**Hand-over note: visit to the lathe and mill builder**

They want a five-outlet adjustable oil distributor for the central lubrication of their machine tools. One pump line comes in. Five lines go out to slideways, feed nuts and bearings, each set on its own. They will take 20,000 a year.

**What it must do**
- Share out shots of about 3 ml of mineral oil, 20 to 500 cSt, from a hand or timed pump. The pump reaches 20 bar. No outside leak in 60 seconds at 30 bar.
- Let a fitter set each outlet with fingers or a flat screwdriver, over at least two turns from shut to fully open. He watches each point and corrects, so no fixed dose is asked for.
- Hold those settings under machine vibration.
- Keep feeding the other outlets when some are shut.
- When fully open, pass oil as freely as a 1.5 mm hole, for bleeding and flushing.
- Let each outlet's control be cleaned with the distributor still on the machine.

**What it must fit**
- A flat upright face with two M5 tapped holes, level, 82 mm apart.
- A 6 mm supply tube at the right-hand end, and five 4 mm tubes leaving downward at 15 mm pitch, centred between the screws.
- The compression joints in the customer's stores: M10x1 nuts for 6 mm tube, M8x1 for 4 mm.
- A space 120 mm long, 16 mm deep and 55 mm high, open at the top and front for service, with joints fitted and every outlet fully open. Tubes and screw heads don't count.
- At most 200 g, because some ride on a moving saddle.
- Coolant mist and fine chips.

**Who makes it:** a general fittings firm with saws, presses, lathes, machining centres and finishing, and with outside foundries, forgers, extruders, moulders, platers and stockists of seals and fasteners.

---

**What the brief comes down to**

The valves only share a shot, so five adjustable restrictions are enough. The hard limits are 16 mm of depth, 15 mm of pitch and 200 g. The pressure is modest: 20 bar is 2 N/mm². The hands of the fitter load the parts more than the oil does.

**1. Restrict the flow, don't measure it**

A piston doser at each outlet would give a fixed dose, but adds a piston, a spring and valves five times over for something nobody asked for. I use a needle valve per outlet. The price is that the shares depend on the resistance of each line, and that resetting one outlet shifts the others.

**2. Stand each needle over its own outlet**

Needles facing the fitter would be easier to reach. But from seat to head a needle needs 22 mm, and the space is 16 mm deep. So the needles stand upright, with the outlets directly below and a lengthwise gallery between.

The body is 14 mm thick and 92 mm long, which is 5 mm beyond each screw. Its 25 mm of height is a stack from the underside:
- 8.7 for the outlet port
- 1.8 of metal up to the gallery
- 4 for the gallery
- 3 of needle thread
- 0.5 of drilled run-out
- 7 of seal bore

**3. Aluminium for the body, brass for what is screwed**

The body holds about 25 cm³ of metal. In 6061-T6 that is 66 g, and the whole product comes to 166 g. A brass body would weigh about 209 g and bring the total to over 300 g. A casting would still need every bore machined, and pores could leak between them. Extruded bar it is, anodised against coolant.

Tube sockets cut straight into the body would save six adapters, an O-ring and some height. But then the threads and cones worked at every tube change would be aluminium, and one damaged socket would scrap the body. Separate brass adapters take that wear.

**4. Let oil past a shut needle**

The gallery runs through all five valve bores, so a needle must not block it. Its stem is 2.8 mm in a 4.5 mm chamber. That leaves 0.85 mm each side over 3.2 mm of height: 2 × 0.85 × 3.2 = 5.4 mm². One valve at one turn opens only about 0.35 mm², so at working settings the gallery isn't the throttle.

**5. Meter on a slim pin, shut on a blunt cone**

A 90° cone alone would open a 0.35 mm gap in the first turn of an M5x0.5 thread, too coarse to set. So a pin, 1.94 mm tapering to 1.84 over 1 mm, works in a reamed 2 mm hole. Its gap starts at 0.03 mm and grows by about 0.026 a turn for two turns. In the third turn the pin is clear of the hole, and the valve opens to 2.7 mm².

Closing on the pin would wedge it. The 90° cone behind it closes instead, on a body cone from 2 to 2.6 mm. Shut with 0.2 N m, the thread pushes about 0.2 / (0.2 × 0.005) = 200 N onto 2.17 mm² of projected seat, or 92 MPa. Head, collar and land never bottom on the body, and the head stays 1 mm above the stop plate, so the cone alone stops a closing needle.

**6. One O-ring seals and brakes the needle**

A 5 x 1.2 ring sits on a 5.1 mm groove root in a 7 mm bore: 0.95 mm of room for 1.2 mm of cord, a 21% squeeze. Its friction and the thread's 2° lead angle should hold the setting without a locknut.

Oil pushes the needle out with 2 × 38.5 = 77 N. With the valve fully open, about 2.1 mm of full thread carries it at 77 / (½ × π × 4.5 × 2.1) = 5 MPa.

The collar behind the ring is 6.95 mm and guides the pin. It comes level with the body's top at three turns, where the stop plate catches it.

**7. Keep the inlet from splitting the screw hole**

A mounting hole lies right above the inlet. A 1/8 pipe port there would leave 1.2 mm of metal, with a taper wedging it apart. A parallel M8x1 stud leaves 2.05 mm and doesn't wedge.

A parallel thread needs its own seal, so a spigot under the hexagon squeezes an 8.5 x 1 O-ring to 0.8 mm. The spigot also surrounds the end of the tube pocket. Inside the stud's thread that pocket would have only 0.3 mm of wall.

The outlets have no screw holes near them, so they use short R1/8 taper threads, with 2.1 mm of metal between thread and side face.

**8. Catch every needle at three turns**

Unstopped, a needle leaves its thread after eight turns, and a few turns too many while bleeding would shoot it at the fitter. So a 3 mm steel plate lies on the body, with 5.4 mm slots round the needles' 5 mm necks. The 6.95 mm collars can't pass. The slots open to the back, so the plate slides on from the front, and four countersunk M3 screws between the needles hold it. At 72 mm long it clears the washers of the mounting screws.

At 30 bar the oil pushes with 3 × 38.5 = 116 N, and turning a needle against the plate with 0.2 N m adds 200 N. An end needle is 7.5 mm from its nearest screw, which makes 316 × 7.5 = 2370 N mm. Beside the countersink 7.3 mm of plate is left: 2370 / (7.3 × 3² / 6) = 216 MPa, only 8% under the steel's 235. The 200 N rests on a guessed thread friction, and a well-oiled thread pushes harder, so this doesn't yet show that the plate holds. It needs a stronger steel or more thickness.

**Making it, at 20,000 a year**
- **Body:** sawn from extruded bar with rounded corners, then machined from the top, underside and ends. Seat, needle thread and seal bore are cut in one clamping, to keep them in line. The gallery is drilled from both ends, 9 diameters each beyond the end ports. Mounting holes are jig-drilled. Then tumble, clean the crossings, anodise.
- **Needles, 100,000:** brass C360, turned in one chucking from drawn, straight-knurled rod. The collar is smaller than the knurl's 7.3 mm root, so it turns clean. The slot is sawn 1.5 mm wide.
- **Adapters, 100,000 and 20,000:** brass C360, turned from 10 and 12 mm hexagon bar in two chuckings.
- **Stop plate:** blanked and pierced from 3 mm mild steel strip, countersunk, then zinc plated.
- **Bought:** tube nuts, double-cone ferrules, NBR O-rings, M3 x 8 countersunk screws and an M6 taper plug for the gallery's far end.

**Putting it together**
1. Wash the body and check the crossings for chips.
2. Screw in the plug with anaerobic sealant.
3. Lay the O-ring in the inlet recess and screw the inlet adapter home with sealant.
4. Seal and screw in the five outlet adapters.
5. Oil the small O-rings, slip them over the needles' lower ends into their grooves, and screw the needles in.
6. Slide the stop plate on from the front, under the needles' heads, and fasten its four screws with removable thread locker.
7. Pressure test, then check each valve's flow.
8. Drop in the ferrules and fit the nuts finger tight.

**Check against the brief**
- Five outlets, 15 mm pitch, right-hand inlet, screws at 82 mm: met.
- M10x1 and M8x1 joints: met.
- Space: met, at 108 x 14 x 50 mm with valves fully open, in 120 x 16 x 55.
- Mass: met, 166 g of the 200 allowed.
- Two turns or more: met, three.
- As free as a 1.5 mm hole (1.8 mm²): met by area, 2.7 mm²; the flow of thick oil through the ring gap is to be tested.
- Other outlets fed when some are shut: met, 5.4 mm² past each shut needle.
- Fingers or screwdriver: both are provided for. The torque, estimated at 0.02 to 0.1 N m, is to be tested.
- Cleaning in place: met; once the stop plate is unscrewed and drawn off to the front, each needle unscrews and lifts out through the open top.
- No leak at 30 bar, settings held under vibration, sharing from 20 to 500 cSt, coolant and chips: to be tested.
- 20,000 a year: processes chosen for it, not costed.

**Weak spots still open**
- The aluminium seat starts to bed at about 0.5 N m, an estimate. A heavy hand on a screwdriver can ruin it, so it needs a harder seat insert, still to be designed.
- With the stop plate off, nothing catches a needle. It leaves its thread after eight turns, so the pump must be stopped and the pressure let off before the plate's screws are touched. The plate must carry that warning, which isn't in the model yet.
- The stop plate is sized for 0.2 N m. At 0.5 N m the same sum gives 616 × 7.5 / (7.3 × 3² / 6) = 422 MPa, so a heavy hand on a screwdriver will bend its ends. Its steel must yield above that, or the plate must be thicker and the needles' necks longer; how it holds then, at 30 bar, is to be tested.
- The collar's play is about as large as the pin's 0.03 mm gap. A pin lying to one side passes more oil than a centred one, so equal turns don't give equal flow.
- Metal is thin round the right-hand screw hole: 1.8 mm to the O-ring recess. Above both holes there is 0.95 mm, less at their countersunk mouths, and a 10 mm washer overhangs the top by 1.3 mm. Whether this metal bears the tightening of the M5 screws is to be worked out before release; if not, the body must be taller.
- Neighbouring outlet hexagons can come within 3.5 mm, so the holding spanner must be slim.
- The short R1/8 thread must be gauged against its standard before tooling.

design.py (build123d, millimetres) builds the pieces and their assembly, and ends with product, the parts list, where each made piece names the folder of its shop programs. Its other words: bodies: what moves as one, the first standing still; joins: how the copies of a body hold; joints: a tree, each at 0 in the pose drawn; holds_by: the pair that keeps a setting, or hand, or load; stops: copies that meet at the end of a range; order: each copy with the way it comes from, and how far; show: about six seconds of the product at work; stands: false if it is held, hung or bolted down; mounted: what a wall, door or bench holds; comes_out: pulls right out; part_of: the larger machine; yearly: how many are made in a year; spec: the ratings, loads, sizes and flows of such a product.

FILE: design.py
"""Five-outlet adjustable oil distributor: a bar manifold with a needle valve over each outlet."""
from math import radians, tan
from types import SimpleNamespace

from build123d import *


# Body
LENGTH, THICK, HEIGHT = 92, 14, 25
EDGE_R = 0.4
OUTLETS, SPACING = 5, 15
STATIONS = [(i - (OUTLETS - 1) / 2) * SPACING for i in range(OUTLETS)]
BOLT_D, BOLT_MOUTH, BOLT_CENTRES, BOLT_Z = 5.5, 6.2, 82, 21.3  # for M5 screws; 2 of metal over the inlet's thread, 3 over the plug's
GALLERY_D, GALLERY_Z = 4, HEIGHT / 2
SEAT_D, SEAT_MOUTH, SEAT_CONE, SEAT_Z = 2, 2.6, 90, 10  # reamed hole under a broad cone that bears the shutting force
SEAL_MOUTH, SEAL_LEAD = 8.2, 60  # lead-in for the O-ring
SEAL_D, SEAL_DEPTH, SEAL_DRILL, SEAL_DRILLED = 7, 7, 6.8, 7.5  # H7; keeps the O-ring for as long as the thread holds

# Outlet ports Rp1/8 and male ends R1/8: the short 55 degree pipe thread of DIN 3858, 5.5 of full thread on both
PORT_D, PORT_PITCH, PORT_DRILL, PORT_MOUTH = 9.728, 0.907, 8.7, 10
OUTLET_TAPPED, OUTLET_DRILLED = 7.3, 8.7  # to the tip of a bottoming tap with 2 pitches of lead
TAPER, GAUGE_L = 1 / 16, 3
MALE_L, RELIEF_D, RELIEF_L = 6.5, 8.6, 1  # tight 4.9 in, 2 turns past the gauge plane
MALE_TIP_D = PORT_D - GAUGE_L * TAPER
MALE_END_D = MALE_TIP_D + (MALE_L - RELIEF_L) * TAPER

# Inlet port and stud M8x1, parallel: the hexagon seats on the body, its spigot squeezes an O-ring, and nothing wedges under the mounting hole
STUD_D, STUD_PITCH, STUD_L, STUD_PLAIN = 8, 1, 7, 2.6  # the thread ends clear of the spigot
STUD_CLEAR_D, STUD_CLEAR_L = 8.5, 2.8  # room for the stud's plain part
FACE_BORE, FACE_CORD, FACE_GAP = 8.5, 1, 0.8  # the O-ring under the spigot, 20% squeeze
RECESS_D = FACE_BORE + 2 * FACE_CORD
SPIGOT_D, SPIGOT_L = RECESS_D - 0.1, 1.4  # backs the ferrule's seat, down to the floor of the tube pocket
RECESS_DEPTH, RECESS_MOUTH = SPIGOT_L + FACE_GAP, RECESS_D + 0.2  # its chamfer clears the radius at the spigot's root
END_TAPPED, END_DRILLED = 8.5, 10

# Taper plug M6, DIN 158 thread, gauge plane midway
PLUG_D, PLUG_PITCH, PLUG_L, PLUG_KEY, PLUG_SOCKET = 6, 1, 6, 3, 3
PLUG_CLEAR_D, PLUG_CLEAR_L = 6.5, 1.5  # the port's thread starts this deep, so the plug is flush 1.5 turns past hand tight

# Needle; heights count from the circle on its cone that meets the lower edge of the seat's cone
PIN_D, PIN_L, PIN_CONE = SEAT_D - 0.06, 1, 6  # meters in the seat's hole for two turns and is clear of it in the third
TIP_Z, TIP_D = -PIN_L, PIN_D - 2 * PIN_L * tan(radians(PIN_CONE / 2))
STEM_D = 2.8
PIN_Z, STEM_Z, SEAT_H = [(d - SEAT_D) / 2 / tan(radians(SEAT_CONE / 2)) for d in (PIN_D, STEM_D, SEAT_MOUTH)]
NEEDLE_D, NEEDLE_PITCH = 5, 0.5  # M5x0.5
NEEDLE_DRILL = NEEDLE_D - NEEDLE_PITCH
TURNS = 3  # from shut to fully open
THREAD_Z, THREAD_CHAMFER, UNDERCUT_D, UNDERCUT_L = 3.5, 0.4, 4.2, 1
TAPPED_Z = SEAT_Z + THREAD_Z - 2 * NEEDLE_PITCH
LAND_D, LAND_Z, LAND_L = SEAL_DRILL - 0.2, 8, 0.8  # under the groove: clears the bore's drilled end, so that only the cone stops a closing needle
RING_BORE, RING_CORD, GROOVE_D, GROOVE_W = 5, 1.2, 5.1, 1.5  # 21% squeeze
RING_Z = LAND_Z + LAND_L + GROOVE_W / 2
COLLAR_D = SEAL_D - 0.05  # backs the O-ring and guides the pin clear of the seat's wall
NECK_Z = HEIGHT - SEAT_Z - TURNS * NEEDLE_PITCH  # the collar comes level with the body's top at full opening and meets the stop plate
NECK_D, HEAD_D, HEAD_H, TOP_Z, BREAK = 5, 7.8, 3, 22, 0.2
TEETH, KNURL_DEPTH = 26, 0.25
SLOT_W, SLOT_DEPTH = 1.5, 1.5

# Stop plate on the body's top, slotted round the needles' necks, and its countersunk M3 screws between the needles
STOP_L, STOP_W, STOP_T, STOP_SLOT = 72, 13, 3, 5.4  # short enough to slide on between the mounting screws' washers
SCREWS_X = [x + SPACING / 2 for x in STATIONS[:-1]]
SCREW_D, SCREW_PITCH, SCREW_L, SCREW_HEAD = 3, 0.5, 8, 5.5
SCREW_CLEAR_D, SCREW_MOUTH = 3.4, 5.7
SCREW_TAPPED, SCREW_DRILLED = 6.5, 8  # 2.5 of metal left over the gallery
CROSS_L, CROSS_W, CROSS_DEPTH = 2.6, 0.6, 1

# Compression fittings for 4 mm and 6 mm tube, with bought nuts and ferrules; gap: from the body to the adapter's hexagon
OUTLET = SimpleNamespace(tube=4, thread=8, flats=10, hex_l=8.5, gap=1.6, nut_flats=8, head=3, neck=6.4,
                         male_l=MALE_L, ferrule_d=6, ferrule_l=5, bore=2.5)  # M8x1
INLET = SimpleNamespace(tube=6, thread=10, flats=12, hex_l=9, gap=0, nut_flats=10, head=3.5, neck=8.3,
                        male_l=STUD_L, ferrule_d=8, ferrule_l=5.5, bore=4)  # M10x1
SHANK_L, NECK_L, NUT_PITCH = 7.5, 3, 1
CROWN, CROWN_IN = 30, 0.1  # chamfer on a hexagon's corners; it starts this far inside the flats
LEAD, MOUTH = 0.7, 0.2  # chamfer at a male thread's start; countersink over a bore or female thread
NUT_IN, SOCKET_TAPPED, SOCKET_DEPTH, TUBE_BEYOND = 3.8, 6, 7.5, 2  # the crimp ends short of the bottoming tap's 2 pitches of lead
SOCKET_CONE, FERRULE_CONE, FERRULE_LIP = 60, 45, 0.2  # the blunter cones bear on the ferrule's thin lips and curl them in
FERRULE_PLAY, NUT_PLAY = 0.1, 0.2  # over the tube
FERRULE_DEPTH = (NUT_IN + SOCKET_DEPTH) / 2  # its middle, from the socket's mouth

OPENED = [115, 130, 155, 130, 90]
ADAPTER_TURN, NUT_TURN, INLET_TURN = [45, 30, 0, 25, 28], [20, 10, 0, 0, 0], -7


def lip_d(f):
    """Diameter at the ends of a ferrule."""
    return f.tube + FERRULE_PLAY + 2 * FERRULE_LIP


def cone_d(f):
    """Mouth of the cones in nut and adapter, which take the ferrule between them."""
    return lip_d(f) + (f.ferrule_l - SOCKET_DEPTH + NUT_IN) * tan(radians(SOCKET_CONE / 2))


def tube_depth(f):
    """From the socket's mouth to the shoulder that stops the tube."""
    return FERRULE_DEPTH + f.ferrule_l / 2 + TUBE_BEYOND


def crown(flats):
    """Inner radius, outer radius and height of the chamfer on a hexagon's corners."""
    inner, outer = flats / 2 - CROWN_IN, 0.6 * flats
    return inner, outer, (outer - inner) * tan(radians(CROWN))


INLET_PORT, PLUG_PORT = [Location((side * LENGTH / 2, 0, GALLERY_Z), (0, side * 90, 0)) for side in (1, -1)]
OUTLET_PORTS = [Location((x, 0, 0), (180, 0, 0)) for x in STATIONS]
BOLT_MOUTHS = [Location((end * BOLT_CENTRES / 2, side * THICK / 2, BOLT_Z), (-side * 90, 0, 0)) for side in (-1, 1) for end in (-1, 1)]


def make_body():
    with BuildPart() as body:
        with BuildSketch(Plane.YZ):
            RectangleRounded(THICK, HEIGHT, EDGE_R, align=(Align.CENTER, Align.MIN))
        extrude(amount=LENGTH / 2, both=True)
        with Locations(*BOLT_MOUTHS):  # mounting holes
            CounterSinkHole(BOLT_D / 2, BOLT_MOUTH / 2, THICK, 90)
        with BuildSketch(Plane.YZ):  # gallery
            with Locations((0, GALLERY_Z)):
                Circle(GALLERY_D / 2)
        extrude(amount=LENGTH, both=True, mode=Mode.SUBTRACT)
        with Locations(INLET_PORT):
            CounterSinkHole(RECESS_D / 2, RECESS_MOUTH / 2, RECESS_DEPTH, 90)
            Hole(STUD_CLEAR_D / 2, STUD_CLEAR_L)
            Hole(STUD_D / 2, END_TAPPED)
            Hole((STUD_D - STUD_PITCH) / 2, END_DRILLED)
        with Locations(PLUG_PORT):
            CounterBoreHole(PLUG_D / 2, PLUG_CLEAR_D / 2, PLUG_CLEAR_L, END_TAPPED)
            Hole((PLUG_D - PLUG_PITCH) / 2, END_DRILLED)
        with Locations(*OUTLET_PORTS):
            CounterSinkHole(PORT_D / 2, PORT_MOUTH / 2, OUTLET_TAPPED, 90)
            Hole(PORT_DRILL / 2, OUTLET_DRILLED)
        with Locations(*[(x, 0, HEIGHT) for x in STATIONS]):  # seal bore, thread and chamber
            CounterSinkHole(SEAL_D / 2, SEAL_MOUTH / 2, SEAL_DEPTH, SEAL_LEAD)
            Hole(SEAL_DRILL / 2, SEAL_DRILLED)
            Hole(NEEDLE_D / 2, HEIGHT - TAPPED_Z)
            Hole(NEEDLE_DRILL / 2, HEIGHT - SEAT_Z - SEAT_H)
        with Locations(*[(x, 0, SEAT_Z + SEAT_H) for x in STATIONS]):  # seat
            CounterSinkHole(SEAT_D / 2, SEAT_MOUTH / 2, SEAT_Z, SEAT_CONE)
        with Locations(*[(x, 0, HEIGHT) for x in SCREWS_X]):  # for the stop plate's screws
            CounterSinkHole(SCREW_D / 2, (SCREW_D + MOUTH) / 2, SCREW_TAPPED, 90)
            Hole((SCREW_D - SCREW_PITCH) / 2, SCREW_DRILLED)
    return body.part


def knurl_section():
    """Section of the straight-knurled rod that the needles are turned from."""
    with BuildSketch() as section:
        Circle(HEAD_D / 2)
        with PolarLocations(HEAD_D / 2, TEETH):
            RegularPolygon(KNURL_DEPTH, 4, mode=Mode.SUBTRACT)
    return section.sketch


def make_needle():
    head_z, thread_end = TOP_Z - HEAD_H, LAND_Z - UNDERCUT_L
    with BuildPart() as needle:
        with BuildSketch(Plane.XY.offset(head_z)):  # head
            add(knurl_section())
        extrude(amount=HEAD_H)
        with Locations((0, 0, TOP_Z)):  # chamfer round its top
            Cone(HEAD_D / 2 - BREAK + HEAD_H, HEAD_D / 2 - BREAK, HEAD_H, align=(Align.CENTER, Align.CENTER, Align.MAX), mode=Mode.INTERSECT)
        with BuildSketch(Plane.XY.offset(TOP_Z)):  # screwdriver slot
            Rectangle(2 * HEAD_D, SLOT_W)
        extrude(amount=-SLOT_DEPTH, mode=Mode.SUBTRACT)
        with BuildSketch(Plane.XZ):  # pin, cone, stem, thread, relief, land, collar and neck
            Polygon((0, TIP_Z), (TIP_D / 2, TIP_Z), (PIN_D / 2, PIN_Z), (STEM_D / 2, STEM_Z), (STEM_D / 2, THREAD_Z),
                    (NEEDLE_D / 2 - THREAD_CHAMFER, THREAD_Z), (NEEDLE_D / 2, THREAD_Z + THREAD_CHAMFER),
                    (NEEDLE_D / 2, thread_end), (UNDERCUT_D / 2, thread_end), (UNDERCUT_D / 2, LAND_Z),
                    (LAND_D / 2 - BREAK, LAND_Z), (LAND_D / 2, LAND_Z + BREAK), (LAND_D / 2, RING_Z),
                    (COLLAR_D / 2, RING_Z), (COLLAR_D / 2, NECK_Z),
                    (NECK_D / 2, NECK_Z), (NECK_D / 2, head_z), (0, head_z), align=None)
            with Locations((GROOVE_D / 2, RING_Z)):  # O-ring groove
                Rectangle(RING_CORD, GROOVE_W, align=(Align.MIN, Align.CENTER), mode=Mode.SUBTRACT)
        revolve(axis=Axis.Z)
    return needle.part


def hexagon(flats, bottom, top):
    """Hexagon with its corners chamfered at both ends."""
    inner, outer, rise = crown(flats)
    with BuildPart() as part:
        with BuildSketch(Plane.XY.offset(bottom)):
            RegularPolygon(flats / 2, 6, major_radius=False)
        extrude(amount=top - bottom)
        with BuildSketch(Plane.XZ):
            Polygon((0, bottom), (inner, bottom), (outer, bottom + rise), (outer, top - rise), (inner, top), (0, top), align=None)
        revolve(axis=Axis.Z, mode=Mode.INTERSECT)
    return part.part


def adapter(f, *male_end):
    """Hexagon with a tube socket, standing on z = 0; the male end, given by its outline from the tip on, points down."""
    with BuildPart() as part:
        add(hexagon(f.flats, 0, f.hex_l))
        with BuildSketch(Plane.XZ):
            Polygon((0, -f.male_l), *male_end, (0, 0), align=None)
        revolve(axis=Axis.Z)
        with Locations((0, 0, f.hex_l)):  # thread, room for the ferrule, passage
            CounterSinkHole(f.thread / 2, (f.thread + MOUTH) / 2, SOCKET_TAPPED, 90)
            Hole((f.thread - NUT_PITCH) / 2, SOCKET_DEPTH)
            Hole(f.bore / 2, f.hex_l + f.male_l)
        with Locations((0, 0, f.hex_l - SOCKET_DEPTH)):  # ferrule's seat and tube pocket
            CounterSinkHole((f.tube + FERRULE_PLAY) / 2, cone_d(f) / 2, tube_depth(f) - SOCKET_DEPTH, SOCKET_CONE)
    return part.part


def nut(f):
    """Hollow screw, its tip on z = 0."""
    top, neck_z = SHANK_L + f.head, SHANK_L - NECK_L
    with BuildPart() as part:
        add(hexagon(f.nut_flats, SHANK_L, top))
        with BuildSketch(Plane.XZ):
            Polygon((0, 0), (f.thread / 2 - LEAD, 0), (f.thread / 2, LEAD), (f.thread / 2, neck_z),
                    (f.neck / 2, neck_z), (f.neck / 2, SHANK_L), (0, SHANK_L), align=None)
        revolve(axis=Axis.Z)
        with Locations((0, 0, top)):
            CounterSinkHole((f.tube + NUT_PLAY) / 2, (f.tube + NUT_PLAY) / 2 + MOUTH, top, 90)
        with Locations(Rot(180, 0, 0)):  # cone that presses the ferrule
            CounterSinkHole((f.tube + NUT_PLAY) / 2, cone_d(f) / 2, top, SOCKET_CONE)
    return part.part


def ferrule(f):
    """Double cone about z = 0, as sold: not yet crimped."""
    bore, end = (f.tube + FERRULE_PLAY) / 2, f.ferrule_l / 2
    band = end - (f.ferrule_d - lip_d(f)) / 2 / tan(radians(FERRULE_CONE / 2))
    with BuildPart() as part:
        with BuildSketch(Plane.XZ):
            Polygon((bore, -end), (lip_d(f) / 2, -end), (f.ferrule_d / 2, -band),
                    (f.ferrule_d / 2, band), (lip_d(f) / 2, end), (bore, end), align=None)
        revolve(axis=Axis.Z)
    return part.part


def make_outlet_adapter():
    return adapter(OUTLET, (MALE_TIP_D / 2 - LEAD, -MALE_L), ((MALE_TIP_D + LEAD * TAPER) / 2, LEAD - MALE_L),
                   (MALE_END_D / 2, -RELIEF_L), (RELIEF_D / 2, -RELIEF_L), (RELIEF_D / 2, 0))


def make_inlet_adapter():
    return adapter(INLET, (STUD_D / 2 - LEAD, -STUD_L), (STUD_D / 2, LEAD - STUD_L),
                   (STUD_D / 2, -SPIGOT_L), (SPIGOT_D / 2, -SPIGOT_L), (SPIGOT_D / 2, 0))


def make_outlet_nut():
    return nut(OUTLET)


def make_inlet_nut():
    return nut(INLET)


def make_outlet_ferrule():
    return ferrule(OUTLET)


def make_inlet_ferrule():
    return ferrule(INLET)


def o_ring(bore, cord):
    """In its free size; its groove squeezes it."""
    with BuildPart() as ring:
        Torus((bore + cord) / 2, cord / 2)
    return ring.part


def make_o_ring():
    return o_ring(RING_BORE, RING_CORD)


def make_inlet_o_ring():
    return o_ring(FACE_BORE, FACE_CORD)


def make_plug():
    """Headless taper plug, its outer end on z = 0."""
    swell = PLUG_L / 2 * TAPER
    with BuildPart() as plug:
        with Locations((0, 0, -PLUG_L / 2)):
            Cone((PLUG_D - swell) / 2, (PLUG_D + swell) / 2, PLUG_L)
        chamfer(plug.edges().filter_by(GeomType.CIRCLE), LEAD)
        with BuildSketch():
            RegularPolygon(PLUG_KEY / 2, 6, major_radius=False)
        extrude(amount=-PLUG_SOCKET, mode=Mode.SUBTRACT)
    return plug.part


def make_stop_plate():
    """Comb standing on z = 0; its slots open to the back, so that it slides on from the front."""
    with BuildPart() as plate:
        with BuildSketch():
            Rectangle(STOP_L, STOP_W)
            with Locations(*[(x, 0) for x in STATIONS]):
                Circle(STOP_SLOT / 2, mode=Mode.SUBTRACT)
                Rectangle(STOP_SLOT, STOP_W, align=(Align.CENTER, Align.MIN), mode=Mode.SUBTRACT)
        extrude(amount=STOP_T)
        with Locations(*[(x, 0, STOP_T) for x in SCREWS_X]):
            CounterSinkHole(SCREW_CLEAR_D / 2, SCREW_MOUTH / 2, STOP_T, 90)
    return plate.part


def make_stop_screw():
    """Countersunk screw, the top of its head on z = 0."""
    with BuildPart() as screw:
        with BuildSketch(Plane.XZ):
            Polygon((0, -SCREW_L), (SCREW_D / 2 - THREAD_CHAMFER, -SCREW_L), (SCREW_D / 2, THREAD_CHAMFER - SCREW_L),
                    (SCREW_D / 2, (SCREW_D - SCREW_HEAD) / 2), (SCREW_HEAD / 2, 0), (0, 0), align=None)
        revolve(axis=Axis.Z)
        with BuildSketch():  # cross recess
            Rectangle(CROSS_L, CROSS_W)
            Rectangle(CROSS_W, CROSS_L)
        extrude(amount=-CROSS_DEPTH, mode=Mode.SUBTRACT)
    return screw.part


def reach(f):
    """From the body to the far end of a tube nut."""
    return f.gap + f.hex_l - NUT_IN + SHANK_L + f.head


BODY_Z = reach(OUTLET)  # the outlet nuts end at z = 0

if __name__ == "__main__":
    block = Pos(0, 0, BODY_Z)
    inlet = block * INLET_PORT * Pos(0, 0, INLET.gap)
    outlets = [block * port * Pos(0, 0, OUTLET.gap) for port in OUTLET_PORTS]
    needles = [block * Location((x, 0, SEAT_Z + NEEDLE_PITCH * a / 360), (0, 0, a)) for x, a in zip(STATIONS, OPENED)]
    needle, stem_ring, stop_screw = make_needle(), make_o_ring(), make_stop_screw()
    outlet_adapter, outlet_ferrule, outlet_nut = make_outlet_adapter(), make_outlet_ferrule(), make_outlet_nut()
    assembly = Compound(children=[
        block * make_body(),  # Body-1
        block * PLUG_PORT * make_plug(),  # Plug-1
        inlet * Pos(0, 0, FACE_GAP / 2 - RECESS_DEPTH) * make_inlet_o_ring(),  # Inlet O-ring-1
        inlet * Rot(0, 0, INLET_TURN) * make_inlet_adapter(),  # Inlet adapter-1
        inlet * Pos(0, 0, INLET.hex_l - FERRULE_DEPTH) * make_inlet_ferrule(),  # Inlet ferrule-1
        inlet * Pos(0, 0, INLET.hex_l - NUT_IN) * make_inlet_nut(),  # Inlet nut-1
        *[place * Rot(0, 0, a) * outlet_adapter for place, a in zip(outlets, ADAPTER_TURN)],  # Outlet adapter
        *[place * Pos(0, 0, OUTLET.hex_l - FERRULE_DEPTH) * outlet_ferrule for place in outlets],  # Outlet ferrule
        *[place * Location((0, 0, OUTLET.hex_l - NUT_IN), (0, 0, a)) * outlet_nut for place, a in zip(outlets, NUT_TURN)],  # Outlet nut
        *[place * needle for place in needles],  # Needle
        *[place * Pos(0, 0, RING_Z) * stem_ring for place in needles],  # O-ring
        block * Pos(0, 0, HEIGHT) * make_stop_plate(),  # Stop plate-1
        *[block * Pos(x, 0, HEIGHT + STOP_T - (SCREW_MOUTH - SCREW_HEAD) / 2) * stop_screw for x in SCREWS_X],  # Stop screw
    ])


def thread(male, d, pitch, start, end):
    return {"male": male, "d": d, "pitch": pitch, "from": list(start), "to": list(end)}


def brass(folder, *threads):
    return {"folder": folder, "material": "brass C360", "finish": "brass", "threads": list(threads)}


def socket_thread(f):
    return thread(False, f.thread, NUT_PITCH, (0, 0, f.hex_l), (0, 0, f.hex_l - SOCKET_TAPPED))


def bought_nut(f, grams):
    return {"bought": f"lubrication tube nut M{f.thread}x1 for {f.tube} mm tube, brass, {f.nut_flats} across flats", "material": "brass C360",
            "finish": "brass", "grams": grams, "threads": [thread(True, f.thread, NUT_PITCH, (0, 0, 0), (0, 0, SHANK_L - NECK_L))]}


def bought_ferrule(f, grams):
    return {"bought": f"double-cone compression ferrule for {f.tube} mm tube, brass, {f.ferrule_d} x {f.ferrule_l}", "material": "brass C360",
            "finish": "brass", "grams": grams}


def copies(name):
    return [f"{name}-{n}" for n in WAYS]


WAYS = range(1, OUTLETS + 1)
RATED_BAR = 20
STROKE = 360 * TURNS
STOP_SCREWS = copies("Stop screw")[:-1]  # one between each two needles
INLET_END = LENGTH / 2 + reach(INLET)
# Tube nuts: joint, nut, ferrule, a point of the axis, the way out
UNIONS = [("inlet nut", "Inlet nut-1", "Inlet ferrule-1", [INLET_END, 0, BODY_Z + GALLERY_Z], [1, 0, 0]),
          *[(f"outlet nut {n}", f"Outlet nut-{n}", f"Outlet ferrule-{n}", [x, 0, 0], [0, 0, -1]) for n, x in zip(WAYS, STATIONS)]]
product = {
    "name": "Five-outlet adjustable oil distributor",
    "yearly": 20000,
    "part_of": "central lubrication of a machine tool",
    "stands": False,
    "mounted": ["Body-1"],
    "pieces": {
        "Body": {"folder": "body", "material": "aluminium 6061-T6", "finish": "#fcbb48 anodised aluminium", "threads": [
            thread(False, STUD_D, STUD_PITCH, (LENGTH / 2 - STUD_CLEAR_L, 0, GALLERY_Z), (LENGTH / 2 - END_TAPPED, 0, GALLERY_Z)),
            thread(False, PLUG_D, PLUG_PITCH, (PLUG_CLEAR_L - LENGTH / 2, 0, GALLERY_Z), (END_TAPPED - LENGTH / 2, 0, GALLERY_Z)),
            *[thread(False, PORT_D, PORT_PITCH, (x, 0, 0), (x, 0, OUTLET_TAPPED)) for x in STATIONS],
            *[thread(False, NEEDLE_D, NEEDLE_PITCH, (x, 0, HEIGHT - SEAL_DRILLED), (x, 0, TAPPED_Z)) for x in STATIONS],
            *[thread(False, SCREW_D, SCREW_PITCH, (x, 0, HEIGHT), (x, 0, HEIGHT - SCREW_TAPPED)) for x in SCREWS_X]]},
        "Needle": brass("needle", thread(True, NEEDLE_D, NEEDLE_PITCH, (0, 0, THREAD_Z), (0, 0, LAND_Z - UNDERCUT_L))),
        "Inlet adapter": brass("inlet_adapter", socket_thread(INLET), thread(True, STUD_D, STUD_PITCH, (0, 0, -STUD_L), (0, 0, -STUD_PLAIN))),
        "Outlet adapter": brass("outlet_adapter", socket_thread(OUTLET),
                                thread(True, PORT_D, PORT_PITCH, (0, 0, -MALE_L), (0, 0, -RELIEF_L)) | {"taper": "1:16"}),
        "Inlet ferrule": bought_ferrule(INLET, 0.7),
        "Inlet nut": bought_nut(INLET, 4),
        "Outlet ferrule": bought_ferrule(OUTLET, 0.4),
        "Outlet nut": bought_nut(OUTLET, 2.8),
        "O-ring": {"bought": f"ORING {RING_BORE}x{RING_CORD}", "material": "rubber NBR"},
        "Inlet O-ring": {"bought": f"ORING {FACE_BORE}x{FACE_CORD}", "material": "rubber NBR"},
        "Plug": {"bought": f"taper screw plug M{PLUG_D} x {PLUG_L}, steel, hexagon socket {PLUG_KEY}", "material": "mild steel S235",
                 "finish": "zinc steel", "grams": 1.1, "threads": [thread(True, PLUG_D, PLUG_PITCH, (0, 0, 0), (0, 0, -PLUG_L)) | {"taper": "1:16"}]},
        "Stop plate": {"folder": "stop_plate", "material": "mild steel S235", "finish": "zinc steel"},
        "Stop screw": {"bought": f"countersunk screw M{SCREW_D} x {SCREW_L}, steel, cross recess", "material": "mild steel S235",
                       "finish": "zinc steel", "grams": 0.4,
                       "threads": [thread(True, SCREW_D, SCREW_PITCH, (0, 0, (SCREW_D - SCREW_HEAD) / 2), (0, 0, -SCREW_L))]},
    },
    # anaerobic thread sealant, put on as each is screwed in: it seals the tapers and locks all seven against the tube nuts' torque; a removable thread locker holds the stop plate's screws
    "joins": [[c, "Body-1", "glue"] for c in ("Plug-1", "Inlet adapter-1", *copies("Outlet adapter"), *STOP_SCREWS)],
    "bodies": {"block": ["Body-1"], **{f"needle {n}": [f"Needle-{n}", f"O-ring-{n}"] for n in WAYS},
               **{name: [nut_copy] for name, nut_copy, *_ in UNIONS}},
    "joints": [
        # a needle is fully open after three turns, where the stop plate catches it; the plate comes off for cleaning
        *[{"name": f"valve {n}", "type": "screw", "on": "block", "moves": f"needle {n}", "at": [x, 0, BODY_Z + SEAT_Z],
           "axis": [0, 0, 1], "pitch": NEEDLE_PITCH, "range": [-a, STROKE - a],
           "holds_by": [f"O-ring-{n}", "Body-1"]} for n, x, a in zip(WAYS, STATIONS, OPENED)],
        *[{"name": name, "type": "screw", "on": "block", "moves": name, "at": at, "axis": axis, "pitch": NUT_PITCH,
           "range": [0, 360 * NUT_IN / NUT_PITCH], "comes_out": True} for name, _, _, at, axis in UNIONS]],
    "stops": [*[{"joint": f"valve {n}", "at": -a, "between": [f"Needle-{n}", "Body-1"]} for n, a in zip(WAYS, OPENED)],
              *[{"joint": f"valve {n}", "at": STROKE - a, "between": [f"Needle-{n}", "Stop plate-1"]} for n, a in zip(WAYS, OPENED)],
              *[{"joint": name, "at": 0, "between": [nut_copy, ring]} for name, nut_copy, ring, *_ in UNIONS]],
    "order": [
        {"put": ["Body-1"]},
        {"put": ["Plug-1"], "from": [-1, 0, 0], "travel": 12},
        {"put": ["Inlet O-ring-1"], "from": [1, 0, 0], "travel": 4},
        {"put": ["Inlet adapter-1"], "from": [1, 0, 0], "travel": 12},
        {"put": copies("Outlet adapter"), "from": [0, 0, -1], "travel": 12},
        *[step for n in WAYS for step in (
            {"group": f"needle {n}", "steps": [{"put": [f"Needle-{n}"]}, {"put": [f"O-ring-{n}"], "from": [0, 0, -1], "travel": 18}]},
            {"put": [f"@needle {n}"], "from": [0, 0, 1], "travel": 22})],
        {"put": ["Stop plate-1"], "from": [0, -1, 0], "travel": 16},
        {"put": STOP_SCREWS, "from": [0, 0, 1], "travel": 12},
        {"put": ["Inlet ferrule-1"], "from": [1, 0, 0], "travel": 14},
        {"put": ["Inlet nut-1"], "from": [1, 0, 0], "travel": 10},
        {"put": copies("Outlet ferrule"), "from": [0, 0, -1], "travel": 14},
        {"put": copies("Outlet nut"), "from": [0, 0, -1], "travel": 10},
    ],
    "show": [
        {"move": {f"valve {n}": -a for n, a in zip(WAYS, OPENED)}, "seconds": 1},
        *[{"move": {f"valve {n}": STROKE * (OUTLETS + 1 - n) / OUTLETS - a}, "seconds": 1} for n, a in zip(WAYS, OPENED)],
    ],
    "spec": {
        "size": [LENGTH / 2 + INLET_END, THICK, BODY_Z + SEAT_Z + TOP_Z],
        "grams": 166,
        "mates": [
            ["Body-1", f"holes {BOLT_CENTRES}"],
            ["Inlet adapter-1", "M10x1"], *[[c, "M8x1"] for c in copies("Outlet adapter")],
            ["Inlet nut-1", f"compression fitting for {INLET.tube} mm tube"],
            *[[c, f"compression fitting for {OUTLET.tube} mm tube"] for c in copies("Outlet nut")]],
        "loads": [{"in": "Body-1", "bar": RATED_BAR}, {"joint": "valve 1", "newton_metres": 0.2},
                  {"joint": "inlet nut", "newton_metres": 5}, {"joint": "outlet nut 1", "newton_metres": 3}],
        "flows": [{"of": "oil", "bar": RATED_BAR, "in": [INLET_END - 1, 0, BODY_Z + GALLERY_Z], "out": [x, 0, 1],
                   "open": {f"valve {n}": STROKE - a}, "shut": {f"valve {n}": -a}, "bore": 1.5} for n, x, a in zip(WAYS, STATIONS, OPENED)],
    },
}
